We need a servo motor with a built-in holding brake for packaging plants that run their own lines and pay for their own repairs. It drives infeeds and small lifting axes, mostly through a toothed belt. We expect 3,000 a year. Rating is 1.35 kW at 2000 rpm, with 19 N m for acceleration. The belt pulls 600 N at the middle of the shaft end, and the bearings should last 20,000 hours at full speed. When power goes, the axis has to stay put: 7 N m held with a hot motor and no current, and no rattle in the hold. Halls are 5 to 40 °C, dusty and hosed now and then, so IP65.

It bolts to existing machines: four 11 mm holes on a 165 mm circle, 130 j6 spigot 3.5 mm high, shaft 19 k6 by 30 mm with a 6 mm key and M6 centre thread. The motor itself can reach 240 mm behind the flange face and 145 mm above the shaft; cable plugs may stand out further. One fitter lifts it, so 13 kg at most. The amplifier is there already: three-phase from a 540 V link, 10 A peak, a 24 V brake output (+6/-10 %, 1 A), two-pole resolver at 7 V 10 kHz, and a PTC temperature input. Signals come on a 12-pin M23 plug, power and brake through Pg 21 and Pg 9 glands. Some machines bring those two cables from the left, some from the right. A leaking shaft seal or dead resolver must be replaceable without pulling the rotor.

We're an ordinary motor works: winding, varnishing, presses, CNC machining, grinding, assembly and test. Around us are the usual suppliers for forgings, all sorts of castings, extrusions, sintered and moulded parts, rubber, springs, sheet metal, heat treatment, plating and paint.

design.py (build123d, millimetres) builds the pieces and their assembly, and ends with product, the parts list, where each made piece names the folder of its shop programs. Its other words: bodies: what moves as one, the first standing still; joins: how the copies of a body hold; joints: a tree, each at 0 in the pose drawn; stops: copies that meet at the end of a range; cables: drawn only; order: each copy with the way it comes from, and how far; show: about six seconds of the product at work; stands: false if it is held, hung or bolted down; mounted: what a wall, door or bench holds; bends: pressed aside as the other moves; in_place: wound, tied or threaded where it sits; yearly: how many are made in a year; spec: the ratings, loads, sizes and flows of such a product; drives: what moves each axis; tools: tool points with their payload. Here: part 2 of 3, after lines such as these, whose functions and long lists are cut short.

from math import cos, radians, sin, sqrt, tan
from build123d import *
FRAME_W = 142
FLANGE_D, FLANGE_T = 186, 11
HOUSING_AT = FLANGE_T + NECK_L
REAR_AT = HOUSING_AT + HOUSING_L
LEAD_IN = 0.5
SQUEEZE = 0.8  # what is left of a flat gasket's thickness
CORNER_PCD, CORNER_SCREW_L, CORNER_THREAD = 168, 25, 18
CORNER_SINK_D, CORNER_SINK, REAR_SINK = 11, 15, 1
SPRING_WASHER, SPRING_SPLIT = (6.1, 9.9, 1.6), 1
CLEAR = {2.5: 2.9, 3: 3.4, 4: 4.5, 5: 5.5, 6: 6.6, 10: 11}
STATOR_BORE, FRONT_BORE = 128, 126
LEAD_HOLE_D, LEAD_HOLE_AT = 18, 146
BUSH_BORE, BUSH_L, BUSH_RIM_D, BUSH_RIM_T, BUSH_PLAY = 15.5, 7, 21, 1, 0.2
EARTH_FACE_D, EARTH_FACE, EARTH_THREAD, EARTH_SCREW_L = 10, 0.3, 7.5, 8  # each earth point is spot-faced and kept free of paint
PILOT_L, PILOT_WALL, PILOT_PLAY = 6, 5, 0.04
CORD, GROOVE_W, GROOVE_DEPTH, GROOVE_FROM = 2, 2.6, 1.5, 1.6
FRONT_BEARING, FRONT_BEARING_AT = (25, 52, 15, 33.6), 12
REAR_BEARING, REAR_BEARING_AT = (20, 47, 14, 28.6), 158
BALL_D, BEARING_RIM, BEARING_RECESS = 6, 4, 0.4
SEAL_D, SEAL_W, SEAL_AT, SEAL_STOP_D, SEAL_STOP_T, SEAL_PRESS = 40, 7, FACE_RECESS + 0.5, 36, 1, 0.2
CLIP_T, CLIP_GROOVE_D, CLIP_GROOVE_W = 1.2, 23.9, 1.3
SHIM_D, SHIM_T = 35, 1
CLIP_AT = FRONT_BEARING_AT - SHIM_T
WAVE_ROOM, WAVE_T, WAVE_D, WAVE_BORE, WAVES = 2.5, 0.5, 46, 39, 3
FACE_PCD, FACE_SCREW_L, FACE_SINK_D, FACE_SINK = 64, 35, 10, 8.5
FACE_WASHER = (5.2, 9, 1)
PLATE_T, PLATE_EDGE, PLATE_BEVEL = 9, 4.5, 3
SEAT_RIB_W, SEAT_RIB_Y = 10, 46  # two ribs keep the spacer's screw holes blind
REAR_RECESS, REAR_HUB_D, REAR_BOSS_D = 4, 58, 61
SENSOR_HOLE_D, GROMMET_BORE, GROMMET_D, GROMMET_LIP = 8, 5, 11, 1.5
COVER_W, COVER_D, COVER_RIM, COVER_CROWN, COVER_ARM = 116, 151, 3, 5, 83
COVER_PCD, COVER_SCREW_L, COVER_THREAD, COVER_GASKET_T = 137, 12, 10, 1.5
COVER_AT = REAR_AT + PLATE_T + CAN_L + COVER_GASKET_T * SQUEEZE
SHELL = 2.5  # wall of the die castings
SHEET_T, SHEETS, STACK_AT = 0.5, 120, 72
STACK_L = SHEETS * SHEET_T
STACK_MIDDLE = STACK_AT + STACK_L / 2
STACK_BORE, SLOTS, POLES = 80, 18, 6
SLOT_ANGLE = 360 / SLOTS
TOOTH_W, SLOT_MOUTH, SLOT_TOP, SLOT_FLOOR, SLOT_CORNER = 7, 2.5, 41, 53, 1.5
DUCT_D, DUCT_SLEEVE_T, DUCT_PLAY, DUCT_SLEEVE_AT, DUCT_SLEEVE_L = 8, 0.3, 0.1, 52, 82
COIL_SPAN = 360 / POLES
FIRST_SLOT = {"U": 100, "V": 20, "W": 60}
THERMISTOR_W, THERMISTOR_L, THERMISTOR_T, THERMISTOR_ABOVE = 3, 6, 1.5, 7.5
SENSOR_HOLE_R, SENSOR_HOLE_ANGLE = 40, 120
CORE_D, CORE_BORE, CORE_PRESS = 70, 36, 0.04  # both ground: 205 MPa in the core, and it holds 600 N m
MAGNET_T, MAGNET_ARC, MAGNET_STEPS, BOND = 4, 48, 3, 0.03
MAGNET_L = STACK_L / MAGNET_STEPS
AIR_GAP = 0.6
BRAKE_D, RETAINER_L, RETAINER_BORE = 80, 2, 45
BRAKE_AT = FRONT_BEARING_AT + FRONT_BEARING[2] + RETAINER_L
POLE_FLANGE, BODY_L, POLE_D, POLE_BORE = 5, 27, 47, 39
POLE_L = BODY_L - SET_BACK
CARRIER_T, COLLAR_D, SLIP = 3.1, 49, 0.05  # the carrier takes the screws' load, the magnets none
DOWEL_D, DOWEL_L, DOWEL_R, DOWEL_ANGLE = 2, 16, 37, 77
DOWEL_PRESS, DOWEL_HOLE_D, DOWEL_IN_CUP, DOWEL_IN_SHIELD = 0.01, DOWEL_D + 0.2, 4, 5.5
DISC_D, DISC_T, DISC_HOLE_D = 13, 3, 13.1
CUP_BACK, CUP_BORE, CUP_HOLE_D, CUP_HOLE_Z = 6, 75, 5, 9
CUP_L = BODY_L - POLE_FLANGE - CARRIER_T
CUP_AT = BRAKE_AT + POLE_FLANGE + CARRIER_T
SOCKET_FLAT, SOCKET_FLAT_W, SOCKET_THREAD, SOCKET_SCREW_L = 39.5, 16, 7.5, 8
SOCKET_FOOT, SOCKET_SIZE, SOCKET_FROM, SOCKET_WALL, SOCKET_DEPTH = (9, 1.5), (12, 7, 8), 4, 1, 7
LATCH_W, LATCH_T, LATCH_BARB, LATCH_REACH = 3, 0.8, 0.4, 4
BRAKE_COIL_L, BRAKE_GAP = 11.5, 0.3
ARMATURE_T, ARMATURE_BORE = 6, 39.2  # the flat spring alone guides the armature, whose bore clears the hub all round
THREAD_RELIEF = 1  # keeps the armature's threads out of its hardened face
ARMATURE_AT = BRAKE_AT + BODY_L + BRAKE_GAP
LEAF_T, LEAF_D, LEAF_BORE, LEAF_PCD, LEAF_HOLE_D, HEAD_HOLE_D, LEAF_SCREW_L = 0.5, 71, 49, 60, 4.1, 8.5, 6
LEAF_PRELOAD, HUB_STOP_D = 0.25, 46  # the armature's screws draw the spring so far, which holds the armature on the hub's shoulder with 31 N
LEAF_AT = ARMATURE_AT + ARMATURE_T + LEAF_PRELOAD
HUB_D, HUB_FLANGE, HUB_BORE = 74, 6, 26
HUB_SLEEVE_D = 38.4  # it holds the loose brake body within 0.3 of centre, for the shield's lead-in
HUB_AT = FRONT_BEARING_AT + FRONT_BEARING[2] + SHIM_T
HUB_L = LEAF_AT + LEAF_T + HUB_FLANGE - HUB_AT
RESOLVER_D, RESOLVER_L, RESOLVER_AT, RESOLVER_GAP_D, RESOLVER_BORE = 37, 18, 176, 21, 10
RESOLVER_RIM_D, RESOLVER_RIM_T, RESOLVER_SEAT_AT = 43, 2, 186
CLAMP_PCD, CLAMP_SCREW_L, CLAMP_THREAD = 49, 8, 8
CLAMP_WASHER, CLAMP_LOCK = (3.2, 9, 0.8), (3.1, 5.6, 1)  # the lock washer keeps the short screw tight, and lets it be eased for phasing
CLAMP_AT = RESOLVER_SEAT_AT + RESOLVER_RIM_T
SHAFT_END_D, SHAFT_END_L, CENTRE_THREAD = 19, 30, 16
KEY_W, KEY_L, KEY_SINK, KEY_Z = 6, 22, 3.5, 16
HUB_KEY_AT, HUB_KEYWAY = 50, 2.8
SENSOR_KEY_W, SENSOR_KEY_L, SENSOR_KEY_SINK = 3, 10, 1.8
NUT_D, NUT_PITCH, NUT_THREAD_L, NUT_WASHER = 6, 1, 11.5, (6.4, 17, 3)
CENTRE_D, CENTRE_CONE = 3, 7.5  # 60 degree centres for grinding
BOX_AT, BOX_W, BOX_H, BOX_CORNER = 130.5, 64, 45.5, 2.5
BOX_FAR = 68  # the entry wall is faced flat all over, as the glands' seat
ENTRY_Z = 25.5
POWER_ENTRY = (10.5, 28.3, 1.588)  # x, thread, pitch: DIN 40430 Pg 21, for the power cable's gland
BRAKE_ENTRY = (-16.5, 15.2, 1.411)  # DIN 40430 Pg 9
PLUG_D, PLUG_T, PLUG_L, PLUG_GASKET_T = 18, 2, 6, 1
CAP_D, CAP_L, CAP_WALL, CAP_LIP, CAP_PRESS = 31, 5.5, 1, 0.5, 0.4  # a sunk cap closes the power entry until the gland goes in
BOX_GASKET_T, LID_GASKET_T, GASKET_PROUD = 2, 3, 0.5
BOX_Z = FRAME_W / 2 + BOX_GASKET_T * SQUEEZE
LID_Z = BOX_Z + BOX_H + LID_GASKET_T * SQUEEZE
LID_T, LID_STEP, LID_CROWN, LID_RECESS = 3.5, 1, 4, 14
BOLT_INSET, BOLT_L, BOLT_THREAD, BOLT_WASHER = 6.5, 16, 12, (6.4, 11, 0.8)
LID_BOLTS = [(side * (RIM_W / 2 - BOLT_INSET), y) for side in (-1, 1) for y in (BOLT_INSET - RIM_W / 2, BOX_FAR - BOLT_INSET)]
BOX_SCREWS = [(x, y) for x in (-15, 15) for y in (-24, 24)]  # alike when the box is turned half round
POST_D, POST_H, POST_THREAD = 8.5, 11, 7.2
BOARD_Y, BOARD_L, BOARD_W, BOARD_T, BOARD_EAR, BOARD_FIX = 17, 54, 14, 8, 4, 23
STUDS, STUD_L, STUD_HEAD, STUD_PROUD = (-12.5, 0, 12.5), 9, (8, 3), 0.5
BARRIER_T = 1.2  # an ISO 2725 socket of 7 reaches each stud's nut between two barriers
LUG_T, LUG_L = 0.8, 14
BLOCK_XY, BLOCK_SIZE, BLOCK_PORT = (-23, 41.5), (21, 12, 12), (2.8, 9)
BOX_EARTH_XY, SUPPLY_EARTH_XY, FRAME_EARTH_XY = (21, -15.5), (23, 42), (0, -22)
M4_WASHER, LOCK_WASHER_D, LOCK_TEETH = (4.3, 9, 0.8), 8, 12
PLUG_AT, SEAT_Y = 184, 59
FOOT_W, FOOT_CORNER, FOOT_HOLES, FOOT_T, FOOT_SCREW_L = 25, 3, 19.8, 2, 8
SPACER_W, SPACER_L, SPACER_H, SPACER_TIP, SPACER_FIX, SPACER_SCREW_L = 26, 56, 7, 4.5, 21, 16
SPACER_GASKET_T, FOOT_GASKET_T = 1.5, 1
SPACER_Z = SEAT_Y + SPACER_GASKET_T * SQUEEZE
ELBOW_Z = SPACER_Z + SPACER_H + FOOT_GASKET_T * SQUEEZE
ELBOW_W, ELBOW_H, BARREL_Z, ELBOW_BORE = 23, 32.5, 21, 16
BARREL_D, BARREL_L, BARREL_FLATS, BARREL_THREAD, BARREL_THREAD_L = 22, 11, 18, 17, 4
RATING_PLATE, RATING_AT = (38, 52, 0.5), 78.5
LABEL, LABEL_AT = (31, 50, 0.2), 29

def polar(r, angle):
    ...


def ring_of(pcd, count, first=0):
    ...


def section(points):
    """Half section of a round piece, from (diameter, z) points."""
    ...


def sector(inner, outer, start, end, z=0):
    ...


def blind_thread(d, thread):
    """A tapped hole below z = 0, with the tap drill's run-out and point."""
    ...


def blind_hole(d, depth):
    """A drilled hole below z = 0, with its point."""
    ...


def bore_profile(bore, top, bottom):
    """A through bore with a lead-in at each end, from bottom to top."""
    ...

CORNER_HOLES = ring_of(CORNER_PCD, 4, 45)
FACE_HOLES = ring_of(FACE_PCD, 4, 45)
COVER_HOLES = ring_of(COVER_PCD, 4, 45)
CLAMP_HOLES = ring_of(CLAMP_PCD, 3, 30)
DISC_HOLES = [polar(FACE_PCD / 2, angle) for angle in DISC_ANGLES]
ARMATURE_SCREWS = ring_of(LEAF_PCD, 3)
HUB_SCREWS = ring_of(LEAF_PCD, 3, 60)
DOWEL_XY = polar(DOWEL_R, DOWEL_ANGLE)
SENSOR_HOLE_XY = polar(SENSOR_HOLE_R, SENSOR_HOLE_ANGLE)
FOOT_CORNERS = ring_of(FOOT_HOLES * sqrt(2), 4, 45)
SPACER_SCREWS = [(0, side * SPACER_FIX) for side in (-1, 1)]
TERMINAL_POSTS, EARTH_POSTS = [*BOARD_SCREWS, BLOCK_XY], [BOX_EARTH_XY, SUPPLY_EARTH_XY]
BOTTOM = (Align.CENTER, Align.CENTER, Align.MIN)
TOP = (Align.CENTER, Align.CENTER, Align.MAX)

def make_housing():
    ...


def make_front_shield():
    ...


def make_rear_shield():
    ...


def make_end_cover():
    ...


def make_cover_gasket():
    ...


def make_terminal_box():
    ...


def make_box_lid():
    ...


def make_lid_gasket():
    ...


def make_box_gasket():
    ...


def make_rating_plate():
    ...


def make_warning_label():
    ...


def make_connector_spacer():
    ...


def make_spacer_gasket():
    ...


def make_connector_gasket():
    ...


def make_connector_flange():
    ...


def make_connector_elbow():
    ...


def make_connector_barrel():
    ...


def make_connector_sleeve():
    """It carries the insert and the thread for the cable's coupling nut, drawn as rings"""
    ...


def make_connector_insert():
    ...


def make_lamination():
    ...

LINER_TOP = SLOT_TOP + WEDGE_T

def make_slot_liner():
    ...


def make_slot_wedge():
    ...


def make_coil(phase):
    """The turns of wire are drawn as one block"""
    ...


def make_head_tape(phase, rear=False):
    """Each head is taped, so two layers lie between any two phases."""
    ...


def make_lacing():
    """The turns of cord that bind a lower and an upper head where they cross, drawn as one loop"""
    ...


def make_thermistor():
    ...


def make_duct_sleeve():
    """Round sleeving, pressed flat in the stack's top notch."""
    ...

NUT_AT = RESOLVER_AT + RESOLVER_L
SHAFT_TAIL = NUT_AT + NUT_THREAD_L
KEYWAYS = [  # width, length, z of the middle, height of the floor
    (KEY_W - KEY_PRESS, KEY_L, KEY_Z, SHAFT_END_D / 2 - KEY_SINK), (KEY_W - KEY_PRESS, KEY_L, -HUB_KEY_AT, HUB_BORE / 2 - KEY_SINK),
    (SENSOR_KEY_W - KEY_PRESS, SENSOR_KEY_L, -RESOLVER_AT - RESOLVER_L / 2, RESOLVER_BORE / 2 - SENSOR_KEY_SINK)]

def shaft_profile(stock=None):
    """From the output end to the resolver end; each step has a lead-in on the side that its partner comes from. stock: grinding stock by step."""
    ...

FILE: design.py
def make_shaft():
    with BuildPart() as shaft:
        revolve(section([(0, SHAFT_END_L - CENTRE_CONE / 2 * sqrt(3)), (CENTRE_CONE, SHAFT_END_L), *shaft_profile(), (CENTRE_D, -SHAFT_TAIL), (0, CENTRE_D / 2 * sqrt(3) - SHAFT_TAIL)]), Axis.Z)
        revolve(section([(CLIP_GROOVE_D, -CLIP_AT), (SEAL_D, -CLIP_AT), (SEAL_D, CLIP_GROOVE_W - CLIP_AT),
                         (CLIP_GROOVE_D, CLIP_GROOVE_W - CLIP_AT)]), Axis.Z, mode=Mode.SUBTRACT)
        with Locations((0, 0, SHAFT_END_L)):
            add(blind_thread(6, CENTRE_THREAD), mode=Mode.SUBTRACT)
        for width, length, z, floor in KEYWAYS:
            with BuildSketch(Plane((0, floor, z), x_dir=(0, 0, 1), z_dir=(0, 1, 0))):
                SlotOverall(length, width)
            extrude(amount=width, mode=Mode.SUBTRACT)
    return shaft.part


def make_rotor_core():
    with BuildPart() as core:
        revolve(section([*bore_profile(CORE_BORE, 0, -STACK_L), (CORE_D, 0), (CORE_D, -STACK_L)]), Axis.Z)
    return core.part


def make_magnet():
    with BuildPart() as magnet:
        extrude(sector(CORE_D / 2 + BOND, CORE_D / 2 + MAGNET_T, -MAGNET_ARC / 2, MAGNET_ARC / 2), MAGNET_L, dir=(0, 0, -1))
    return magnet.part


def make_ring(bore, outside, length):
    with BuildPart() as ring:
        Cylinder(outside / 2, length, align=BOTTOM)
        Hole(bore / 2)
    return ring.part


def make_key(width, length):
    with BuildPart() as key:
        with BuildSketch():
            SlotOverall(length, width)
        extrude(amount=width)
        chamfer(key.faces().filter_by(Plane.XY).edges(), 0.2)
    return key.part


# ======================================================================== brake

def inner_pole_profile():
    """Its spigot centres the brake and clamps the front bearing's outer ring."""
    spigot = FRONT_BEARING[1] - PILOT_PLAY
    return [(POLE_BORE, 0), (RETAINER_BORE, 0), (RETAINER_BORE, RETAINER_L), (spigot - 2 * LEAD_IN, RETAINER_L), (spigot, RETAINER_L - LEAD_IN), (spigot, 0),
            (BRAKE_D, 0), (BRAKE_D, -POLE_FLANGE), (POLE_D - SLIP, -POLE_FLANGE), (POLE_D - SLIP, 0.3 - POLE_L), (POLE_D - SLIP - 0.6, -POLE_L), (POLE_BORE, -POLE_L)]


def make_inner_pole():
    with BuildPart() as pole:
        revolve(section(inner_pole_profile()), Axis.Z)
        with Locations(*FACE_HOLES):
            Hole(CLEAR[5] / 2, POLE_FLANGE)
        with Locations(DOWEL_XY):
            Hole(DOWEL_D / 2, POLE_FLANGE)
    return pole.part


def carrier_profile():
    """Its collar centres the outer pole and is the gap through which the coil turns the magnets' flux aside."""
    end = -CARRIER_T - CUP_BACK
    return [(POLE_D, end), (POLE_D, -LEAD_IN), (POLE_D + 2 * LEAD_IN, 0), (BRAKE_D, 0), (BRAKE_D, -CARRIER_T), (COLLAR_D - SLIP, -CARRIER_T),
            (COLLAR_D - SLIP, end + 0.3), (COLLAR_D - SLIP - 0.6, end)]


def make_magnet_carrier():
    with BuildPart() as carrier:
        revolve(section(carrier_profile()), Axis.Z)
        with Locations(*DISC_HOLES):
            Hole(DISC_HOLE_D / 2, CARRIER_T)
        with Locations(*FACE_HOLES):
            Hole(CLEAR[5] / 2, CARRIER_T)
        with Locations(DOWEL_XY):
            Hole(DOWEL_HOLE_D / 2, CARRIER_T)
    return carrier.part


def outer_pole_profile():
    return [(COLLAR_D, -CUP_BACK), (COLLAR_D, -LEAD_IN), (COLLAR_D + 2 * LEAD_IN, 0), (BRAKE_D, 0), (BRAKE_D, -CUP_L),
            (CUP_BORE + 0.6, -CUP_L), (CUP_BORE, 0.3 - CUP_L), (CUP_BORE, -CUP_BACK)]


def flat_point(z):
    """A point on the outer pole's flat, which carries the socket."""
    return 0, -SOCKET_FLAT, -z


def on_flat(z):
    return Plane(flat_point(z), x_dir=(1, 0, 0), z_dir=(0, -1, 0))


def make_outer_pole():
    with BuildPart() as pole:
        revolve(section(outer_pole_profile()), Axis.Z)
        with Locations(*FACE_HOLES):
            Hole(5 / 2, CUP_BACK)
        with Locations(DOWEL_XY):
            add(blind_hole(DOWEL_HOLE_D, DOWEL_IN_CUP), mode=Mode.SUBTRACT)
        with BuildSketch(on_flat(0)):
            SlotCenterToCenter(2 * CUP_HOLE_Z, SOCKET_FLAT_W, rotation=90)
        extrude(amount=BRAKE_D / 2 - SOCKET_FLAT, mode=Mode.SUBTRACT)
        with Locations(on_flat(CUP_HOLE_Z)):
            Hole(CUP_HOLE_D / 2, BRAKE_D - CUP_BORE)
        with Locations(on_flat(CUP_BACK / 2)):
            add(blind_thread(3, SOCKET_THREAD), mode=Mode.SUBTRACT)
    return pole.part


def make_armature():
    with BuildPart() as armature:
        revolve(section([*bore_profile(ARMATURE_BORE, 0, -ARMATURE_T), (BRAKE_D, 0), (BRAKE_D, -ARMATURE_T)]), Axis.Z)
        with Locations(*ARMATURE_SCREWS):
            CounterBoreHole(4 / 2, CLEAR[4] / 2, THREAD_RELIEF)
        with Locations(*HUB_SCREWS):
            Hole(HEAD_HOLE_D / 2)
    return armature.part


def brake_spring_outline():
    with BuildSketch() as outline:
        Circle(LEAF_D / 2)
        Circle(LEAF_BORE / 2, mode=Mode.SUBTRACT)
        with Locations(*ARMATURE_SCREWS, *HUB_SCREWS):
            Circle(LEAF_HOLE_D / 2, mode=Mode.SUBTRACT)
    return outline.sketch


def make_brake_spring():
    with BuildPart() as spring:
        extrude(brake_spring_outline(), LEAF_T)
    return spring.part


def hub_profile():
    sleeve, flange = HUB_SLEEVE_D, HUB_FLANGE - HUB_L
    stop = flange + LEAF_T + LEAF_PRELOAD
    return [*bore_profile(HUB_BORE, 0, -HUB_L), (sleeve - 2 * LEAD_IN, 0), (sleeve, -LEAD_IN), (sleeve, stop),
            (HUB_STOP_D, stop), (HUB_STOP_D, flange), (HUB_D, flange), (HUB_D, -HUB_L)]


def make_brake_hub():
    with BuildPart() as hub:
        revolve(section(hub_profile()), Axis.Z)
        with Locations(*HUB_SCREWS):
            Hole(4 / 2)
        with Locations(*ARMATURE_SCREWS):
            Hole(HEAD_HOLE_D / 2)
        Box(HUB_BORE / 2 + HUB_KEYWAY, KEY_W, HUB_L, align=(Align.MIN, Align.CENTER, Align.MAX), mode=Mode.SUBTRACT)
    return hub.part


# ======================================================================== bought parts

def make_disc_magnet():
    with BuildPart() as magnet:
        Cylinder(DISC_D / 2, DISC_T, align=BOTTOM)
        chamfer(magnet.edges().filter_by(GeomType.CIRCLE), 0.2)
    return magnet.part


def make_inner_ring(bore, outside, width, inner):
    with BuildPart() as ring:
        revolve(section([*bore_profile(bore, width, 0), (inner, width), (inner, 0)]), Axis.Z)
        with Locations((0, 0, width / 2)):
            Torus(inner / 2 + BALL_D / 4, BALL_D / 2 + 0.03, mode=Mode.SUBTRACT)
    return ring.part


def make_outer_ring(bore, outside, width, inner):
    with BuildPart() as ring:
        Cylinder(outside / 2, width, align=BOTTOM)
        chamfer(ring.edges().filter_by(GeomType.CIRCLE), LEAD_IN)
        Hole(inner / 2 + 0.3)
        with Locations((0, 0, 0), (0, 0, width)):
            Cylinder(outside / 2 - BEARING_RIM, 2 * BEARING_RECESS, mode=Mode.SUBTRACT)
        with Locations((0, 0, width / 2)):
            Torus(inner / 2 + BALL_D / 4, BALL_D / 2)
    return ring.part


def make_shaft_seal():
    """Its open side faces the bearing."""
    d = FRONT_BEARING[0]
    with BuildPart() as seal:
        revolve(section([(SEAL_D + SEAL_PRESS, 0), (SEAL_D + SEAL_PRESS, -SEAL_W), (SEAL_D - 3, -SEAL_W), (SEAL_D - 3, -1.5), (d + 4, -1.5), (d + 3.5, -6), (d + 1, -6),
                         (d - 0.4, -5), (d + 1.5, -2.5), (d + 1.5, 0)]), Axis.Z)
    return seal.part


def make_circlip():
    with BuildPart() as clip:
        with BuildSketch():
            with Locations((0, -0.6)):
                Circle(CLIP_GROOVE_D / 2 + 2.4)
            with Locations((0, CLIP_GROOVE_D / 2 + 1.5)):
                RectangleRounded(10, 5, 1.5)
            Circle(CLIP_GROOVE_D / 2, mode=Mode.SUBTRACT)
            Rectangle(2, SEAL_D, align=(Align.CENTER, Align.MIN), mode=Mode.SUBTRACT)
            with Locations(*[(side * 3, CLIP_GROOVE_D / 2 + 2) for side in (-1, 1)]):
                Circle(1, mode=Mode.SUBTRACT)
        extrude(amount=CLIP_T)
    return clip.part


def make_wave_spring():
    """Drawn 0.1 into the bearing and the shoulder; its free height is 4."""
    rise, steps = (WAVE_ROOM - WAVE_T) / 2 + 0.1, 8 * WAVES
    with BuildPart() as spring:
        cuts = [Rot(Z=360 * k / steps) * Pos(Z=rise * cos(radians(360 * WAVES * k / steps)))
                * section([(WAVE_BORE, -WAVE_T / 2), (WAVE_D, -WAVE_T / 2), (WAVE_D, WAVE_T / 2), (WAVE_BORE, WAVE_T / 2)]) for k in range(steps + 1)]
        loft(cuts[:steps // 2 + 1], ruled=True)
        loft(cuts[steps // 2:], ruled=True)
    return spring.part


def make_o_ring(bore):
    with BuildPart() as ring:
        Torus((bore + CORD) / 2, CORD / 2)
    return ring.part


def make_resolver_stator():
    rim = RESOLVER_AT - RESOLVER_SEAT_AT
    d = RESOLVER_D - PILOT_PLAY
    with BuildPart() as stator:
        revolve(section([(RESOLVER_GAP_D + 0.6, 0), (d - 1, 0), (d, -0.5), (d, rim), (RESOLVER_RIM_D, rim), (RESOLVER_RIM_D, rim - RESOLVER_RIM_T),
                         (d, rim - RESOLVER_RIM_T), (d, -RESOLVER_L), (RESOLVER_GAP_D + 0.6, -RESOLVER_L)]), Axis.Z)
    return stator.part


def make_resolver_rotor():
    with BuildPart() as rotor:
        Cylinder(RESOLVER_GAP_D / 2, RESOLVER_L, align=TOP)
        Hole(RESOLVER_BORE / 2)
        Box(SENSOR_KEY_W, RESOLVER_BORE / 2 + 1.4, RESOLVER_L, align=(Align.CENTER, Align.MIN, Align.MAX), mode=Mode.SUBTRACT)
    return rotor.part


def shank(d, length):
    return [(0, -length), (0.78 * d, -length), (d, 0.12 * d - length), (d, 0)]


def make_cap_screw(d, length):
    head, key = {3: (5.5, 2.5), 4: (7, 3), 5: (8.5, 4), 6: (10, 5)}[d]
    with BuildPart() as screw:
        revolve(section([*shank(d, length), (head, 0), (head, 0.9 * d), (0.9 * head, d), (0, d)]), Axis.Z)
        with BuildSketch(Plane.XY.offset(d)):
            RegularPolygon(key / 2, 6, major_radius=False)
        extrude(amount=-0.55 * d, mode=Mode.SUBTRACT)
    return screw.part


def make_button_screw():
    with BuildPart() as screw:
        revolve(section([*shank(4, LEAF_SCREW_L), (7.6, 0), (7.6, 0.3), (6.9, 0.9), (5.4, 1.7), (3.4, 2.2), (0, 2.2)]), Axis.Z)
        with BuildSketch(Plane.XY.offset(2.2)):
            RegularPolygon(1.25, 6, major_radius=False)
        extrude(amount=-1.3, mode=Mode.SUBTRACT)
    return screw.part


def make_dowel():
    with BuildPart() as dowel:
        Cylinder((DOWEL_D + DOWEL_PRESS) / 2, DOWEL_L, align=BOTTOM)
        chamfer(dowel.edges().filter_by(GeomType.CIRCLE), 0.3)
    return dowel.part


def make_spring_washer(bore, outside, thickness):
    with BuildPart() as washer:
        add(make_ring(bore, outside, thickness))
        Box(outside, SPRING_SPLIT, thickness, align=(Align.MIN, Align.CENTER, Align.MIN), mode=Mode.SUBTRACT)
    return washer.part


def make_slotted_screw(d, length, head, height, slot):
    with BuildPart() as screw:
        revolve(section([*shank(d, length), (head, 0), (head, height - 0.4), (head - 0.8, height), (0, height)]), Axis.Z)
        with Locations((0, 0, height)):
            Box(0.75 * head if d > 10 else head, slot, height / 2, align=TOP, mode=Mode.SUBTRACT)
    return screw.part


def hexagon(flats, height):
    with BuildPart() as head:
        with BuildSketch():
            RegularPolygon(flats / 2, 6, major_radius=False)
        extrude(amount=height)
        ease = 0.06 * flats
        revolve(section([(0, 0), (0.98 * flats, 0), (1.2 * flats, ease), (1.2 * flats, height - ease), (0.98 * flats, height), (0, height)]), Axis.Z, mode=Mode.INTERSECT)
    return head.part


def make_lid_bolt():
    with BuildPart() as bolt:
        add(hexagon(10, 4))
        revolve(section([*shank(6, BOLT_L), (0, 0)]), Axis.Z)
    return bolt.part


def make_nut(d, flats, height):
    with BuildPart() as nut:
        add(hexagon(flats, height))
        Hole(d / 2)
    return nut.part


def make_lock_nut():
    with BuildPart() as nut:
        add(hexagon(10, 5.2))
        revolve(section([(0, 5.2), (9.4, 5.2), (8, 7), (0, 7)]), Axis.Z)
        Hole(NUT_D / 2)
    return nut.part


def make_terminal_board():
    pitch = STUDS[1] - STUDS[0]
    with BuildPart() as board:
        with BuildSketch():
            RectangleRounded(BOARD_L, BOARD_W, 3)
        extrude(amount=BOARD_EAR)
        Box(3 * pitch + BARRIER_T, BOARD_W, BOARD_T - STUD_PROUD, align=BOTTOM)
        with GridLocations(pitch, 0, len(STUDS) + 1, 1):
            Box(BARRIER_T, BOARD_W, BOARD_T + 6, align=BOTTOM)
        with GridLocations(2 * BOARD_FIX, 0, 2, 1):
            Hole(CLEAR[4] / 2)
        with BuildSketch(Plane.XY.offset(BOARD_T - STUD_PROUD)):
            with Locations(*[(x, 0) for x in STUDS]):
                RegularPolygon(STUD_HEAD[0] / 2, 6, major_radius=False, rotation=30)
        extrude(amount=STUD_PROUD - STUD_HEAD[1], mode=Mode.SUBTRACT)
    return board.part


def make_terminal_stud():
    """Its hexagon head is moulded into the board; the nut clamps the lug against it."""
    with BuildPart() as stud:
        with BuildSketch():
            RegularPolygon(STUD_HEAD[0] / 2, 6, major_radius=False, rotation=30)
        extrude(amount=-STUD_HEAD[1])
        Cylinder(4 / 2, STUD_L, align=BOTTOM)
        chamfer(stud.edges().sort_by(Axis.Z)[-1], 0.4)
    return stud.part


def make_ring_lug():
    with BuildPart() as lug:
        with BuildSketch():
            Circle(4)
            Rectangle(3.6, LUG_L, align=(Align.CENTER, Align.MAX))
            Circle(M4_WASHER[0] / 2, mode=Mode.SUBTRACT)
        extrude(amount=LUG_T)
        with BuildSketch(Plane((0, -LUG_L, 2), z_dir=(0, 1, 0))):
            Circle(1.9)
        extrude(amount=LUG_L / 2)
    return lug.part


def make_lock_washer():
    with BuildPart() as washer:
        with BuildSketch():
            Circle(LOCK_WASHER_D / 2)
            Circle(M4_WASHER[0] / 2, mode=Mode.SUBTRACT)
            with PolarLocations(LOCK_WASHER_D / 2, LOCK_TEETH):
                Rectangle(1.8, 0.4, mode=Mode.SUBTRACT)
        extrude(amount=M4_WASHER[2])
    return washer.part


def make_grommet():
    wall = PLATE_T - REAR_RECESS
    with BuildPart() as grommet:
        revolve(section([(GROMMET_BORE, GROMMET_LIP), (GROMMET_D - 2, GROMMET_LIP), (GROMMET_D, 0), (SENSOR_HOLE_D, 0), (SENSOR_HOLE_D, -wall),
                         (GROMMET_D, -wall), (GROMMET_D - 2, -wall - GROMMET_LIP), (GROMMET_BORE, -wall - GROMMET_LIP)]), Axis.Z)
    return grommet.part


def make_lead_bush():
    """Its rim is trapped under the box's gasket."""
    d, rim = LEAD_HOLE_D - BUSH_PLAY, BUSH_RIM_D - BUSH_PLAY
    with BuildPart() as bush:
        revolve(section([*bore_profile(BUSH_BORE, 0, -BUSH_L), (rim, 0), (rim, -BUSH_RIM_T), (d, -BUSH_RIM_T), (d, -BUSH_L)]), Axis.Z)
    return bush.part


def make_entry_cap():
    d, lip = POWER_ENTRY[1] + CAP_PRESS, CAP_D
    with BuildPart() as cap:
        revolve(section([(0, -CAP_L), (d - 1, -CAP_L), (d, 1 - CAP_L), (d, 0), (lip, 0), (lip, CAP_LIP), (d - 2 * CAP_WALL, CAP_LIP),
                         (d - 2 * CAP_WALL, CAP_WALL - CAP_L), (0, CAP_WALL - CAP_L)]), Axis.Z)
    return cap.part


def make_brake_terminal():
    """A pole at each end, with two ports in its top."""
    length, width, height = BLOCK_SIZE
    with BuildPart() as block:
        Box(width, length, height, align=BOTTOM)
        fillet(block.edges().filter_by(Axis.Z), 1.5)
        with Locations((0, 0, height)):
            CounterBoreHole(CLEAR[4] / 2, 3.75, height - BOARD_EAR, height)
            with GridLocations(width / 2, 2 * length / 3, 2, 2):
                Hole(BLOCK_PORT[0] / 2, BLOCK_PORT[1])
    return block.part


MOUTH = Plane((SOCKET_FROM + SOCKET_SIZE[0], (CUP_BACK - SOCKET_SIZE[1]) / 2, SOCKET_SIZE[2] / 2), x_dir=(0, 1, 0), z_dir=(1, 0, 0))


def keyed_outline(inset):
    """The socket's mouth; its cut corner keeps plus and minus apart."""
    with BuildSketch(MOUTH) as outline:
        Rectangle(SOCKET_SIZE[1] - 2 * inset, SOCKET_SIZE[2] - 2 * inset)
        chamfer(outline.vertices().group_by(Axis.X)[0].sort_by(Axis.Y)[0], 1.5)
    return outline.sketch


def make_brake_socket():
    """About its screw. The collar under its foot lines the hole for the coil's leads."""
    (length, width, height), outlet = SOCKET_SIZE, CUP_BACK / 2 - CUP_HOLE_Z
    with BuildPart() as socket:
        with BuildSketch():
            with Locations((0, outlet)):
                Circle(SOCKET_FOOT[0] / 2)
                Rectangle(SOCKET_FOOT[0], CUP_HOLE_Z, align=(Align.CENTER, Align.MIN))
            Circle(CLEAR[3] / 2, mode=Mode.SUBTRACT)
        extrude(amount=SOCKET_FOOT[1])
        with Locations((0, outlet, 0)):
            Cylinder((CUP_HOLE_D - 0.1) / 2, SOCKET_FLAT - CUP_BORE / 2, align=TOP)
            Cylinder(CUP_HOLE_D / 2 - 0.6, SOCKET_FLAT - CUP_BORE / 2, align=TOP, mode=Mode.SUBTRACT)
        with Locations(MOUTH):
            Box(width, height, length, align=TOP)
            with Locations((0, height / 2, 0)):
                Box(LATCH_W, LATCH_BARB, LATCH_REACH - 1.1, align=(Align.CENTER, Align.MIN, Align.MAX))
        extrude(keyed_outline(SOCKET_WALL), SOCKET_DEPTH, dir=(-1, 0, 0), mode=Mode.SUBTRACT)
    return socket.part


def make_brake_plug():
    """In the socket's coordinates; its latch hooks behind the ridge on the socket."""
    x, y, (_, width, height) = MOUTH.origin.X, MOUTH.origin.Y, SOCKET_SIZE
    under, root = height + LATCH_BARB, x + SOCKET_DEPTH
    with BuildPart() as plug:
        with Locations(MOUTH):
            Box(width, height, SOCKET_DEPTH, align=BOTTOM)
        extrude(keyed_outline(SOCKET_WALL + 0.05), SOCKET_DEPTH - 0.2, dir=(-1, 0, 0))
        with BuildSketch(Plane.XZ.offset(-y)):
            Polygon((root, height), (root, under + LATCH_T), (x - LATCH_REACH - 1, under + LATCH_T), (x - LATCH_REACH - 1, under + 0.2),
                    (x - LATCH_REACH, height), (x - LATCH_REACH + 1, height), (x - LATCH_REACH + 1, under), (root - 2, under), (root - 2, height), align=None)
        extrude(amount=LATCH_W / 2, both=True)
    return plug.part


# ======================================================================== places

MOTOR = Plane((0, 0, FLANGE_D / 2), x_dir=(0, 1, 0), z_dir=(1, 0, 0)).location
FLIP, KEY_UP = Rot(X=180), 90


def behind(depth, xy=(0, 0), turn=0):
    """A place at a depth behind the flange face, its z toward the shaft end."""
    return MOTOR * Pos(*xy, -depth) * Rot(Z=turn)


def on_top(depth, height, xy=(0, 0), turn=0):
    """A place at a height above the shaft, its z up."""
    return Pos(xy[0] - depth, xy[1], FLANGE_D / 2 + height) * Rot(Z=turn)


def in_box(xy, z, turn=0):
    return on_top(BOX_AT, BOX_Z + z, xy, turn)


def on_entry(entry, along=0):
    return in_box((entry[0], BOX_FAR + along), ENTRY_Z) * Rot(X=-90)


def in_keyway(k):
    width, length, z, floor = KEYWAYS[k]
    return on_top(-z, floor)


def on_barrel(along):
    return on_top(PLUG_AT + ELBOW_W / 2 + along, ELBOW_Z + BARREL_Z) * Rot(Y=-90)


def sunk(thickness):
    """How far a gasket is drawn into each of the faces that squeeze it."""
    return thickness * (1 - SQUEEZE) / 2


SLOT_ANGLES = [k * SLOT_ANGLE for k in range(SLOTS)]
FRONT_RING, REAR_RING = FRONT_BORE - 2 * GROOVE_DEPTH, STATOR_BORE - 2 * GROOVE_DEPTH
LUG_Z = POST_H + BOARD_T
STACK_END = STACK_AT + STACK_L
SOCKET = behind(CUP_AT) * on_flat(CUP_BACK / 2).location
# The phases whose heads cross, the upper and the lower, and where.
CROSSINGS = [(upper, lower, FIRST_SLOT[upper] + past + 2 * COIL_SPAN * k) for k in range(POLES // 2)
             for upper, lower, past in (("V", "U", SLOT_ANGLE / 2), ("W", "V", SLOT_ANGLE / 2), ("W", "U", COIL_SPAN - SLOT_ANGLE / 2))]


def coil_places(phase):
    return [behind(STACK_MIDDLE, turn=FIRST_SLOT[phase] + 2 * COIL_SPAN * k) for k in range(POLES // 2)]


def coil_at(phase, angle):
    """The number of the coil whose heads lie at that angle."""
    return int((angle - FIRST_SLOT[phase]) % 360 // (2 * COIL_SPAN)) + 1


def magnet_places(first):
    """Three rows of one polarity; the segments of a row are staggered by a third of a slot, against cogging."""
    return [behind(STACK_AT + step * MAGNET_L, turn=COIL_SPAN * (first + 2 * row) + (step - 1) * SLOT_ANGLE / MAGNET_STEPS)
            for step in range(MAGNET_STEPS) for row in range(POLES // 2)]


# ======================================================================== leads

AXIS_Z = FLANGE_D / 2
FORWARD, REARWARD, UP, DOWN, ACROSS = (1, 0, 0), (-1, 0, 0), (0, 0, 1), (0, 0, -1), (0, 1, 0)
PHASE_LEAD_D, LINK_D, BRAKE_LEAD_D, SIGNAL_LEAD_D = 2.2, 1.6, 1.6, 0.9
LINK_R, LINK_ABOVE = 40, {"U": 7, "V": 13, "W": 10}
TAIL_R, LOOP_R, DUCT_R = 37, 54, 61.55
BEAD_R = LINER_TOP - THERMISTOR_T / 2


def via(depth, y, height, way):
    return ["frame", [-depth, y, AXIS_Z + height], list(way)]


def round_via(depth, r, angle, sense=1):
    return via(depth, *polar(r, angle), (0, *polar(sense, angle + 90)))


def box_via(x, y, z, way):
    return via(BOX_AT - x, y, BOX_Z + z, way)


def lead(d, colour, *through):
    return {"d": d, "finish": f"{colour} plastic", "through": list(through)}


def head_link(d, colour, above, r, start, end, ends=LINER_TOP):
    """Sleeved, round the inside of the rear heads, from one coil side to another."""
    return lead(d, colour, *[round_via(STACK_END + above, radius, start + (end - start) * part)
                             for radius, part in ((ends, 0), (r, 1 / 3), (r, 2 / 3), (ends, 1))])


def coil_link(phase, k):
    """From the end of one coil to the start of the next."""
    end = FIRST_SLOT[phase] + COIL_SPAN * (2 * k + 1)
    return head_link(LINK_D, "cream", LINK_ABOVE[phase], LINK_R, end, end + COIL_SPAN)


def phase_lead(colour, depth, y, tier, stud, *way):
    """It is taped into its head from the start of the phase, and leaves it under the bush."""
    return lead(PHASE_LEAD_D, colour, via(depth, y, sqrt(tier[2] ** 2 - y ** 2), UP), via(depth, y, FRAME_W / 2 + 1, UP), *way,
                box_via(STUDS[stud], BOARD_Y - LUG_L, LUG_Z + 2, ACROSS))


def coil_tail(side, colour):
    return lead(1.2, colour, *[via(CUP_AT + CUP_HOLE_Z, 0.7 * side, -r, DOWN) for r in (CUP_BORE / 2 - 0.2, SOCKET_FLAT)])

def brake_lead(side, colour):
    """Double insulated, and laid with its sleeve while the housing is open at both ends.
    Its loop in front of the heads lets the plug go on while the shield stands off."""
    y, depth, rise = 0.85 * side, CUP_AT + SOCKET_SIZE[1] / 2, LEAD_HOLE_AT - 5
    x, port, top = BLOCK_XY[0] - BLOCK_SIZE[1] / 4, BLOCK_XY[1] - side * BLOCK_SIZE[0] / 3, POST_H + BLOCK_SIZE[2]
    return lead(BRAKE_LEAD_D, colour, via(depth + y, MOUTH.origin.X + SOCKET_DEPTH, -SOCKET_FLAT - MOUTH.origin.Z, ACROSS),
                *[round_via(depth + y, LOOP_R, angle) for angle in (-35, 0, 35, 65 - side)],
                via(DUCT_SLEEVE_AT - 2, y, DUCT_R, REARWARD), via(STACK_MIDDLE, y, DUCT_R, REARWARD), via(rise - 5.5, y, DUCT_R, REARWARD),
                via(rise, y, DUCT_R + 5.5, UP), via(rise, y, BOX_Z, UP), box_via(-19 + y / 2, y + 1, 15, (-0.7, 0.2, 1)),
                box_via(x + y, BOARD_Y, top + 9, (0, 1, 0.3)), box_via(x + y / 2, port - 7, top + 9 - side, ACROSS),
                box_via(x, port, top + 1, DOWN), box_via(x, port, top + 1 - BLOCK_PORT[1], DOWN))


def to_connector(k):
    """The eight signal leads rise as one round bundle, clear of the hole's edges."""
    back, y = ring_of(3, 8)[k]
    depth, axis, mouth = PLUG_AT + back, ELBOW_Z + BARREL_Z - back, PLUG_AT + ELBOW_W / 2
    return [via(depth, y, SEAT_RIB_Y, UP), via(depth, y, axis - 7, UP), via(depth + 7, y, axis, REARWARD), via(mouth + 2, y, axis, REARWARD)]


def resolver_lead(k, colour):
    y, r = 1.1 * k - 1.6, RESOLVER_D / 2 - 4
    return lead(SIGNAL_LEAD_D, colour, via(NUT_AT, y, r, REARWARD), via(NUT_AT + 5, y, r + 6, UP), via(NUT_AT + 4, y, 31, (0.3, 0, 1)), *to_connector((7 + k) % 8))


def thermistor_lead(k, phase, *way):
    """Double insulated, from one end of the chain of three through the grommet."""
    depth, (y, height) = STACK_END + THERMISTOR_ABOVE, polar(SENSOR_HOLE_R + 0.6 - 1.2 * k, SENSOR_HOLE_ANGLE)
    return lead(SIGNAL_LEAD_D, "white", round_via(depth, BEAD_R, FIRST_SLOT[phase]), *way,
                via(depth + 14, *polar(TAIL_R - 1.2 * k, SENSOR_HOLE_ANGLE), REARWARD), via(REAR_AT, y, height, REARWARD),
                via(REAR_AT + PLATE_T + GROMMET_LIP + 1, y, height, REARWARD), via(PLUG_AT - 2, y / 2, height + 1 - k, (-0.3, 1, 0.3)), *to_connector(5 + k))


if __name__ == "__main__":
    lamination, liner, wedge, magnet, disc = make_lamination(), make_slot_liner(), make_slot_wedge(), make_magnet(), make_disc_magnet()
    coil_u, coil_v, coil_w = make_coil("U"), make_coil("V"), make_coil("W")
    front_tape, rear_tape = ({phase: make_head_tape(phase, rear) for phase in FIRST_SLOT} for rear in (False, True))
    lacing, thermistor = make_lacing(), make_thermistor()
    corner_screw, face_screw, cover_screw = make_cap_screw(6, CORNER_SCREW_L), make_cap_screw(5, FACE_SCREW_L), make_cap_screw(5, COVER_SCREW_L)
    box_screw, clamp_screw, earth_screw = make_cap_screw(4, 10), make_cap_screw(3, CLAMP_SCREW_L), make_cap_screw(4, EARTH_SCREW_L)
    button_screw, lid_bolt, foot_screw = make_button_screw(), make_lid_bolt(), make_slotted_screw(2.5, FOOT_SCREW_L, 4.5, 1.8, 0.7)
    key, stud, lug, nut = make_key(KEY_W, KEY_L), make_terminal_stud(), make_ring_lug(), make_nut(4, 7, 3.2)
    washer, clamp_washer, bolt_washer = make_ring(*M4_WASHER), make_ring(*CLAMP_WASHER), make_ring(*BOLT_WASHER)
    earth_lug, lock_washer = make_ring_lug(), make_lock_washer()
    spring_washer, clamp_lock = make_spring_washer(*SPRING_WASHER), make_spring_washer(*CLAMP_LOCK)
    spacer_screw = make_slotted_screw(4, SPACER_SCREW_L, 8, 2.4, 1.2)
    shim, face_washer = make_ring(FRONT_BEARING[0] + 0.1, SHIM_D, SHIM_T), make_ring(*FACE_WASHER)
    stud_places = [in_box((x, BOARD_Y), LUG_Z) for x in STUDS]
    # The serrated washer lies on the bright spot face, under the lug. The last point is the supply's, and has a plain washer for its lug.
    earth_seats = [in_box(BOX_EARTH_XY, POST_H - EARTH_FACE, 180), on_top(BOX_AT, FRAME_W / 2 - EARTH_FACE, FRAME_EARTH_XY, 180),
                   in_box(SUPPLY_EARTH_XY, POST_H - EARTH_FACE)]
    earth_places = [seat * Pos(Z=M4_WASHER[2]) for seat in earth_seats]
    assembly = Compound(children=[
        behind(HOUSING_AT) * make_housing(),  # Housing-1
        behind(0) * make_front_shield(),  # Front shield-1
        behind(REAR_AT) * make_rear_shield(),  # Rear shield-1
        behind(REAR_AT + REAR_RECESS, SENSOR_HOLE_XY) * make_grommet(),  # Grommet-1
        behind(HOUSING_AT + GROOVE_FROM + GROOVE_W / 2) * make_o_ring(FRONT_RING),  # Front O-ring-1
        behind(REAR_AT - GROOVE_FROM - GROOVE_W / 2) * make_o_ring(REAR_RING),  # Rear O-ring-1
        *[behind(REAR_AT + PLATE_T - REAR_SINK, xy) * FLIP * spring_washer for xy in CORNER_HOLES],  # Spring washer
        *[behind(REAR_AT + PLATE_T - REAR_SINK + SPRING_WASHER[2], xy) * FLIP * corner_screw for xy in CORNER_HOLES],  # Rear screw
        *[behind(CORNER_SINK, xy) * corner_screw for xy in CORNER_HOLES],  # Front screw
        behind(COVER_AT + sunk(COVER_GASKET_T)) * make_cover_gasket(),  # Cover gasket-1
        behind(COVER_AT) * FLIP * make_end_cover(),  # End cover-1
        *[behind(COVER_AT + COVER_RIM, xy) * FLIP * cover_screw for xy in COVER_HOLES],  # Cover screw
        *[behind(STACK_AT + SHEET_T * (k + 1)) * lamination for k in range(SHEETS)],  # Lamination
        behind(DUCT_SLEEVE_AT) * make_duct_sleeve(),  # Duct sleeve-1
        on_top(LEAD_HOLE_AT, FRAME_W / 2) * make_lead_bush(),  # Lead bush-1
        *[behind(STACK_MIDDLE, turn=angle) * liner for angle in SLOT_ANGLES],  # Slot liner
        *[behind(STACK_MIDDLE, polar(SLOT_TOP, angle), angle) * Rot(Y=90) * wedge for angle in SLOT_ANGLES],  # Slot wedge
        *[place * coil_u for place in coil_places("U")],  # Coil U
        *[place * coil_v for place in coil_places("V")],  # Coil V
        *[place * coil_w for place in coil_places("W")],  # Coil W
        *[place * front_tape["U"] for place in coil_places("U")],  # Front tape U
        *[place * front_tape["V"] for place in coil_places("V")],  # Front tape V
        *[place * front_tape["W"] for place in coil_places("W")],  # Front tape W
        *[place * rear_tape["U"] for place in coil_places("U")],  # Rear tape U
        *[place * rear_tape["V"] for place in coil_places("V")],  # Rear tape V
        *[place * rear_tape["W"] for place in coil_places("W")],  # Rear tape W
        *[behind(depth, turn=angle) * side * lacing for depth, side in ((STACK_AT, Rot()), (STACK_END, FLIP)) for _, _, angle in CROSSINGS],  # Lacing
        *[behind(STACK_END + THERMISTOR_ABOVE, polar(LINER_TOP, angle), angle) * thermistor for angle in FIRST_SLOT.values()],  # Thermistor
        behind(0) * make_shaft(),  # Shaft-1
        behind(STACK_AT) * make_rotor_core(),  # Rotor core-1
        *[place * magnet for place in magnet_places(0)],  # North magnet
        *[place * magnet for place in magnet_places(1)],  # South magnet
        behind(STACK_AT + STACK_L) * make_ring(CORE_D + 2 * MAGNET_T, STACK_BORE - 2 * AIR_GAP, STACK_L),  # Rotor band-1
        in_keyway(0) * key,  # Output key-1
        in_keyway(1) * key,  # Hub key-1
        in_keyway(2) * make_key(SENSOR_KEY_W, SENSOR_KEY_L),  # Resolver key-1
        behind(SEAL_AT) * make_shaft_seal(),  # Shaft seal-1
        behind(CLIP_AT) * make_circlip(),  # Circlip-1
        behind(FRONT_BEARING_AT + FRONT_BEARING[2]) * make_inner_ring(*FRONT_BEARING),  # Front bearing inner ring-1
        behind(FRONT_BEARING_AT + FRONT_BEARING[2]) * make_outer_ring(*FRONT_BEARING),  # Front bearing outer ring-1
        behind(REAR_BEARING_AT + REAR_BEARING[2]) * make_inner_ring(*REAR_BEARING),  # Rear bearing inner ring-1
        behind(REAR_BEARING_AT + REAR_BEARING[2]) * make_outer_ring(*REAR_BEARING),  # Rear bearing outer ring-1
        behind(REAR_BEARING_AT + REAR_BEARING[2] + WAVE_ROOM / 2) * make_wave_spring(),  # Wave spring-1
        *[behind(depth) * shim for depth in (HUB_AT, FRONT_BEARING_AT)],  # Shim
        behind(BRAKE_AT) * make_inner_pole(),  # Brake inner pole-1
        behind(CUP_AT + DOWEL_IN_CUP - LEAD_IN, DOWEL_XY) * make_dowel(),  # Brake dowel-1
        behind(BRAKE_AT + POLE_FLANGE) * make_magnet_carrier(),  # Magnet carrier-1
        *[behind(CUP_AT, xy) * disc for xy in DISC_HOLES],  # Brake magnet
        behind(CUP_AT) * make_outer_pole(),  # Brake outer pole-1
        behind(CUP_AT + CUP_BACK + BRAKE_COIL_L) * make_ring(POLE_D + 0.4, CUP_BORE - 0.2, BRAKE_COIL_L),  # Brake coil-1
        SOCKET * make_brake_socket(),  # Brake socket-1
        SOCKET * Pos(Z=SOCKET_FOOT[1]) * make_cap_screw(3, SOCKET_SCREW_L),  # Socket screw-1
        SOCKET * make_brake_plug(),  # Brake plug-1
        *[behind(FACE_SINK, xy) * face_washer for xy in FACE_HOLES],  # Face washer
        *[behind(FACE_SINK - FACE_WASHER[2], xy) * face_screw for xy in FACE_HOLES],  # Face screw
        behind(ARMATURE_AT, turn=KEY_UP) * make_armature(),  # Brake armature-1
        behind(LEAF_AT + LEAF_T, turn=KEY_UP) * make_brake_spring(),  # Brake spring-1
        behind(HUB_AT, turn=KEY_UP) * make_brake_hub(),  # Brake hub-1
        *[behind(LEAF_AT + LEAF_T - LEAF_PRELOAD, turn=KEY_UP) * Pos(*xy) * FLIP * button_screw for xy in ARMATURE_SCREWS],  # Armature screw
        *[behind(LEAF_AT, turn=KEY_UP) * Pos(*xy) * button_screw for xy in HUB_SCREWS],  # Hub screw
        behind(RESOLVER_AT) * make_resolver_stator(),  # Resolver stator-1
        behind(RESOLVER_AT) * make_resolver_rotor(),  # Resolver rotor-1
        behind(NUT_AT) * FLIP * make_ring(*NUT_WASHER),  # Resolver washer-1
        behind(NUT_AT + NUT_WASHER[2]) * FLIP * make_lock_nut(),  # Resolver nut-1
        *[behind(CLAMP_AT, xy) * FLIP * clamp_washer for xy in CLAMP_HOLES],  # Clamp washer
        *[behind(CLAMP_AT + CLAMP_WASHER[2], xy) * FLIP * clamp_lock for xy in CLAMP_HOLES],  # Clamp lock washer
        *[behind(CLAMP_AT + CLAMP_WASHER[2] + CLAMP_LOCK[2], xy) * FLIP * clamp_screw for xy in CLAMP_HOLES],  # Clamp screw
        on_top(PLUG_AT, SEAT_Y - sunk(SPACER_GASKET_T)) * make_spacer_gasket(),  # Spacer gasket-1
        on_top(PLUG_AT, SPACER_Z) * make_connector_spacer(),  # Connector spacer-1
        *[on_top(PLUG_AT, SPACER_Z + SPACER_H, xy) * spacer_screw for xy in SPACER_SCREWS],  # Spacer screw
        on_top(PLUG_AT, SPACER_Z + SPACER_H - sunk(FOOT_GASKET_T)) * make_connector_gasket(),  # Connector gasket-1
        on_top(PLUG_AT, ELBOW_Z) * make_connector_flange(),  # Connector flange-1
        *[on_top(PLUG_AT, ELBOW_Z + FOOT_T, xy) * foot_screw for xy in FOOT_CORNERS],  # Connector screw
        on_top(PLUG_AT, ELBOW_Z) * make_connector_elbow(),  # Connector elbow-1
        on_barrel(0) * make_connector_barrel(),  # Connector barrel-1
        on_barrel(BARREL_L) * make_connector_sleeve(),  # Connector sleeve-1
        on_barrel(2) * make_connector_insert(),  # Connector insert-1
        on_top(BOX_AT, FRAME_W / 2 - sunk(BOX_GASKET_T)) * make_box_gasket(),  # Box gasket-1
        in_box((0, 0), 0) * make_terminal_box(),  # Terminal box-1
        *[in_box(xy, SHELL) * box_screw for xy in BOX_SCREWS],  # Box screw
        in_box((0, BOARD_Y), POST_H) * make_terminal_board(),  # Terminal board-1
        *[place * stud for place in stud_places],  # Terminal stud
        in_box(BLOCK_XY, POST_H) * make_brake_terminal(),  # Brake terminal-1
        *[in_box(xy, POST_H + BOARD_EAR) * box_screw for xy in TERMINAL_POSTS],  # Terminal screw
        *[place * lug for place in stud_places],  # Ring lug
        *[place * washer for place in [*[place * Pos(Z=LUG_T) for place in stud_places], earth_places[-1]]],  # Terminal washer
        *[place * Pos(Z=LUG_T + M4_WASHER[2]) * nut for place in stud_places],  # Terminal nut
        *[place * earth_lug for place in earth_places[:-1]],  # Earth lug
        *[place * lock_washer for place in earth_seats],  # Earth lock washer
        *[place * Pos(Z=LUG_T) * earth_screw for place in earth_places],  # Earth screw
        on_entry(POWER_ENTRY) * make_entry_cap(),  # Entry cap-1
        on_entry(BRAKE_ENTRY, -sunk(PLUG_GASKET_T)) * make_ring(BRAKE_ENTRY[1], PLUG_D, PLUG_GASKET_T),  # Plug gasket-1
        on_entry(BRAKE_ENTRY, PLUG_GASKET_T * SQUEEZE) * make_slotted_screw(BRAKE_ENTRY[1], PLUG_L, PLUG_D, PLUG_T, 1.5),  # Blanking plug-1
        in_box((0, 0), BOX_H - sunk(LID_GASKET_T)) * make_lid_gasket(),  # Lid gasket-1
        on_top(BOX_AT, LID_Z) * make_box_lid(),  # Box lid-1
        *[on_top(BOX_AT, LID_Z + LID_T, xy) * bolt_washer for xy in LID_BOLTS],  # Lid washer
        *[on_top(BOX_AT, LID_Z + LID_T + BOLT_WASHER[2], xy) * lid_bolt for xy in LID_BOLTS],  # Lid bolt
        on_top(RATING_AT, FRAME_W / 2) * make_rating_plate(),  # Rating plate-1
        on_top(LABEL_AT, FRAME_W / 2) * make_warning_label(),  # Warning label-1
    ])


def copies(name, count, first=1):
    return [f"{name}-{k}" for k in range(first, first + count)]


def made(folder, material, finish, **more):
    return {"folder": folder, "material": material, "finish": finish, **more}


def bought(name, material, finish, grams, **more):
    return {"bought": name, "material": material, "finish": finish, "grams": grams, **more}


def thread(male, d, pitch, start, end):
    return {"male": male, "d": d, "pitch": pitch, "from": list(start), "to": list(end)}


def put(names, way, travel, **more):
    return {"put": [names] if isinstance(names, str) else names, "from": list(way), "travel": travel, **more}


BLACK = "#1f201d paint"
WIRE = "enamelled copper wire 0.85 mm, class F, wound in place: phase coil of 72 turns, 400 V 3.2 A"
TAPE = "glass-cloth insulating tape 0.15 x 10, class F, half lapped, wound in place"
ENDS = ("Front", "Rear")
MAGNETS = copies("North magnet", 9) + copies("South magnet", 9)
RESOLVER = "hollow-shaft resolver size 15, 2 poles, 7 V 10 kHz"
SIGNAL_PLUG = "M23 signal connector barrel with 12-pin insert, 160 V 7 A"
TERMINAL_BOARD = "motor terminal board, 3 studs M4, 690 V 16 A"
LEAF_SCREW = bought(f"button head screw ISO 7380 M4 x {LEAF_SCREW_L} with locking patch DIN 267-27", "steel", "blackened steel", 1,
                    threads=[thread(True, 4, 0.7, (0, 0, 0), (0, 0, -LEAF_SCREW_L))])

product = {
    "name": "Baumueller servo motor with holding brake",
    "yearly": 3000,
    "pieces": {
        "Housing": made("housing", "aluminium 6063-T6", BLACK),
        "Front shield": made("front_shield", "aluminium A356", BLACK),
        "Rear shield": made("rear_shield", "aluminium A356", BLACK),
        "End cover": made("end_cover", "aluminium A380", BLACK),
        "Terminal box": made("terminal_box", "aluminium A380", BLACK),
        "Box lid": made("box_lid", "aluminium A380", BLACK),
        "Connector spacer": made("connector_spacer", "aluminium 6061-T6", BLACK),
        "Spacer gasket": made("spacer_gasket", "rubber NBR", "black rubber"),
        "Cover gasket": made("cover_gasket", "rubber NBR", "black rubber"),
        "Box gasket": made("box_gasket", "rubber NBR", "black rubber"),
        "Lid gasket": made("lid_gasket", "rubber NBR", "black rubber"),
        "Rating plate": made("rating_plate", "aluminium 5052-H32", "aluminium"),
        "Warning label": made("warning_label", "PET", "white plastic"),
        "Lamination": made("lamination", "electrical steel M400-50A", "steel"),  # sold annealed, with a C5 insulating coat on both faces
        "Slot liner": made("slot_liner", "PPSU", "cream plastic"),  # film for 160 C: class F, like the wire
        "Slot wedge": made("slot_wedge", "PPSU", "cream plastic"),
        "Shaft": made("shaft", "steel C45", "steel"),
        "Rotor core": made("rotor_core", "steel C45", "steel"),
        "Brake inner pole": made("inner_pole", "free-cutting steel 11SMnPb30", "zinc steel"),
        "Brake outer pole": made("outer_pole", "free-cutting steel 11SMnPb30", "zinc steel"),
        "Magnet carrier": made("magnet_carrier", "aluminium 6061-T6", "aluminium"),
        "Brake armature": made("armature", "free-cutting steel 11SMnPb30", "steel"),
        "Brake spring": made("brake_spring", "spring steel", "blackened steel", flexible=True),
        "Brake hub": made("brake_hub", "aluminium 7075-T6", "aluminium"),  # it must carry no flux past the gap
        **{f"Coil {phase}": bought(WIRE, "copper", "copper", grams) for phase, grams in zip(FIRST_SLOT, (110, 119, 113))},
        **{f"{end} tape {phase}": bought(TAPE, "glass fibre", "#e8dfc0 plastic", 1.7) for end in ENDS for phase in FIRST_SLOT},
        "Lacing": bought("polyester lacing cord 0.5, class F, tied in place", "polyester", "white plastic", 0.15),
        "Duct sleeve": bought("glass-silicone insulating sleeving 4 x 0.3, 4 kV", "glass fibre", "#e8dfc0 plastic", 0.6),
        "Thermistor": bought("PTC thermistor 145 C, 2.5 V, in a shrink sleeve for reinforced insulation: one bead of a triple set, DIN 44082",
                             "epoxy", "white plastic", 0.1),
        "North magnet": bought("NdFeB arc magnet N35SH 4 x 20, north outside", "neodymium", "nickel", 18.5),
        "South magnet": bought("NdFeB arc magnet N35SH 4 x 20, south outside", "neodymium", "nickel", 18.5),
        "Rotor band": bought("glass-fibre banding tape with epoxy, wound in place", "glass fibre", "#d8cf9a plastic", 11),
        "Brake magnet": bought(f"NdFeB disc magnet N35SH {DISC_D} x {DISC_T}, for 150 C", "neodymium", "nickel", 3),
        "Brake coil": bought("potted brake coil 24 V 18 W, 32 ohm, 850 turns", "copper", "copper", 140),
        "Brake dowel": {"bought": f"ISO2338 {DOWEL_D}x{DOWEL_L}", "finish": "stainless steel"},  # A2, so that it carries no flux
        "Brake socket": bought("keyed socket with screw foot, 2 poles, 24 V 3 A, for 150 C", "PA6-GF30 V0", "black plastic", 1.2),
        "Brake plug": bought("keyed plug with latch, 2 poles, 24 V 3 A, for 150 C", "PA6-GF30 V0", "black plastic", 1),
        "Socket screw": {"bought": f"ISO4762 M3x{SOCKET_SCREW_L}"},
        "Front bearing inner ring": {"bought": "BEARING 6205"},
        "Front bearing outer ring": {"bought": "BEARING 6205"},
        "Rear bearing inner ring": {"bought": "BEARING 6204"},
        "Rear bearing outer ring": {"bought": "BEARING 6204"},
        "Shaft seal": bought("radial shaft seal DIN 3760 A 25 x 40 x 7 FKM", "rubber FKM", "brown rubber", 8),
        "Circlip": bought("circlip DIN 471 25 x 1.2", "spring steel", "blackened steel", 2, flexible=True),
        "Shim": bought("shim ring DIN 988 25 x 35 x 1", "spring steel", "steel", 3.7),
        "Wave spring": bought("wave spring washer 46 x 39 x 0.5, free height 4, for bearing 6204", "spring steel", "blackened steel", 2, flexible=True),
        "Output key": bought("parallel key DIN 6885 A 6 x 6 x 22", "steel C45", "steel", 6),
        "Hub key": bought("parallel key DIN 6885 A 6 x 6 x 22", "steel C45", "steel", 6),
        "Resolver key": bought("parallel key DIN 6885 A 3 x 3 x 10", "steel C45", "steel", 0.65),
        "Resolver stator": bought(RESOLVER, "steel", "steel", 70),
        "Resolver rotor": bought(RESOLVER, "steel", "copper", 30),
        "Resolver washer": bought("thick washer DIN 7349 6.4 x 17 x 3", "steel", "zinc steel", 4.6),
        "Resolver nut": {"bought": "ISO7040 M6"},
        "Clamp washer": bought("wide washer ISO 7093 3.2 x 9 x 0.8", "steel", "zinc steel", 0.4),
        "Clamp lock washer": bought("spring lock washer DIN 7980 3.1 x 5.6 x 1", "spring steel", "zinc steel", 0.1),  # drawn pressed flat
        "Clamp screw": {"bought": f"ISO4762 M3x{CLAMP_SCREW_L}"},
        "Front O-ring": {"bought": f"ORING {FRONT_RING:g}x{CORD}"},
        "Rear O-ring": {"bought": f"ORING {REAR_RING:g}x{CORD}"},
        # Screws without a lock washer or patch are set in thread lock, which is not listed
        "Rear screw": {"bought": f"ISO4762 M6x{CORNER_SCREW_L}", "finish": BLACK},
        "Front screw": {"bought": f"ISO4762 M6x{CORNER_SCREW_L}"},
        "Cover screw": {"bought": f"ISO4762 M5x{COVER_SCREW_L}", "finish": BLACK},
        "Face screw": {"bought": f"ISO4762 M5x{FACE_SCREW_L}", "finish": "stainless steel"},  # A2, so that it carries no flux
        "Armature screw": LEAF_SCREW,
        "Hub screw": LEAF_SCREW,
        "Face washer": bought("copper sealing ring DIN 7603 A 5 x 9 x 1", "copper", "copper", 0.4),
        "Spring washer": bought("spring lock washer DIN 7980 6.1 x 9.9 x 1.6", "spring steel", BLACK, 0.6),  # drawn pressed flat
        "Lead bush": bought("insulating bush for a hole of 18, bore 15.5", "PA6 V0", "black plastic", 0.6),
        "Entry cap": bought("push-in sealing cap for a Pg 21 thread", "rubber NBR", "black rubber", 1.4),
        "Plug gasket": bought("flat sealing ring for Pg 9, 15.2 x 18 x 1", "rubber NBR", "black rubber", 0.1),
        "Box screw": {"bought": "ISO4762 M4x10"},
        "Terminal screw": {"bought": "ISO4762 M4x10"},
        "Earth screw": {"bought": f"ISO4762 M4x{EARTH_SCREW_L}"},
        "Lid bolt": {"bought": f"ISO4017 M6x{BOLT_L}", "finish": "blackened steel"},
        "Lid washer": bought("washer 6.4 x 11 x 0.8", "steel", "blackened steel", 0.4),
        "Terminal washer": {"bought": "ISO7089 M4", "finish": "brass"},
        "Terminal nut": {"bought": "ISO4032 M4", "finish": "brass"},
        "Terminal board": bought(TERMINAL_BOARD, "bakelite", "brown plastic", 8),
        "Terminal stud": bought(TERMINAL_BOARD, "brass", "brass", 2.3, threads=[thread(True, 4, 0.7, (0, 0, 0), (0, 0, STUD_L))]),
        "Brake terminal": bought("spring-clamp terminal block, 2 poles, wired from above, 250 V 10 A", "PA6 V0", "grey plastic", 5),
        "Ring lug": bought("ring terminal DIN 46234 M4, 1.5 mm2", "copper", "tin", 1),
        "Earth lug": bought("earth ring terminal DIN 46234 M4, 1.5 mm2", "copper", "tin", 1),
        "Earth lock washer": bought("serrated lock washer DIN 6798 A 4.3", "spring steel", "zinc steel", 0.2),
        "Grommet": bought("rubber grommet 5 x 8 for a wall of 5", "rubber NBR", "black rubber", 0.4),
        "Blanking plug": bought("blanking plug DIN 46320 Pg 9, brass", "brass", "#cfc49a brass", 12,
                                threads=[thread(True, *BRAKE_ENTRY[1:], (0, 0, 0), (0, 0, -PLUG_L))]),
        "Connector gasket": bought("flat gasket for M23 connector flange 25 x 25 x 1", "rubber NBR", "black rubber", 0.6),
        "Connector flange": bought("M23 signal connector flange 25 x 25", "zinc", BLACK, 8),
        "Connector elbow": bought("M23 signal connector angle housing", "zinc", BLACK, 46,
                                  threads=[thread(False, BARREL_THREAD, 1, (-ELBOW_W / 2, 0, BARREL_Z), (BARREL_THREAD_L + 2 - ELBOW_W / 2, 0, BARREL_Z))]),
        "Connector barrel": bought(SIGNAL_PLUG, "brass", BLACK, 11, threads=[thread(True, BARREL_THREAD, 1, (0, 0, 0), (0, 0, -BARREL_THREAD_L))]),
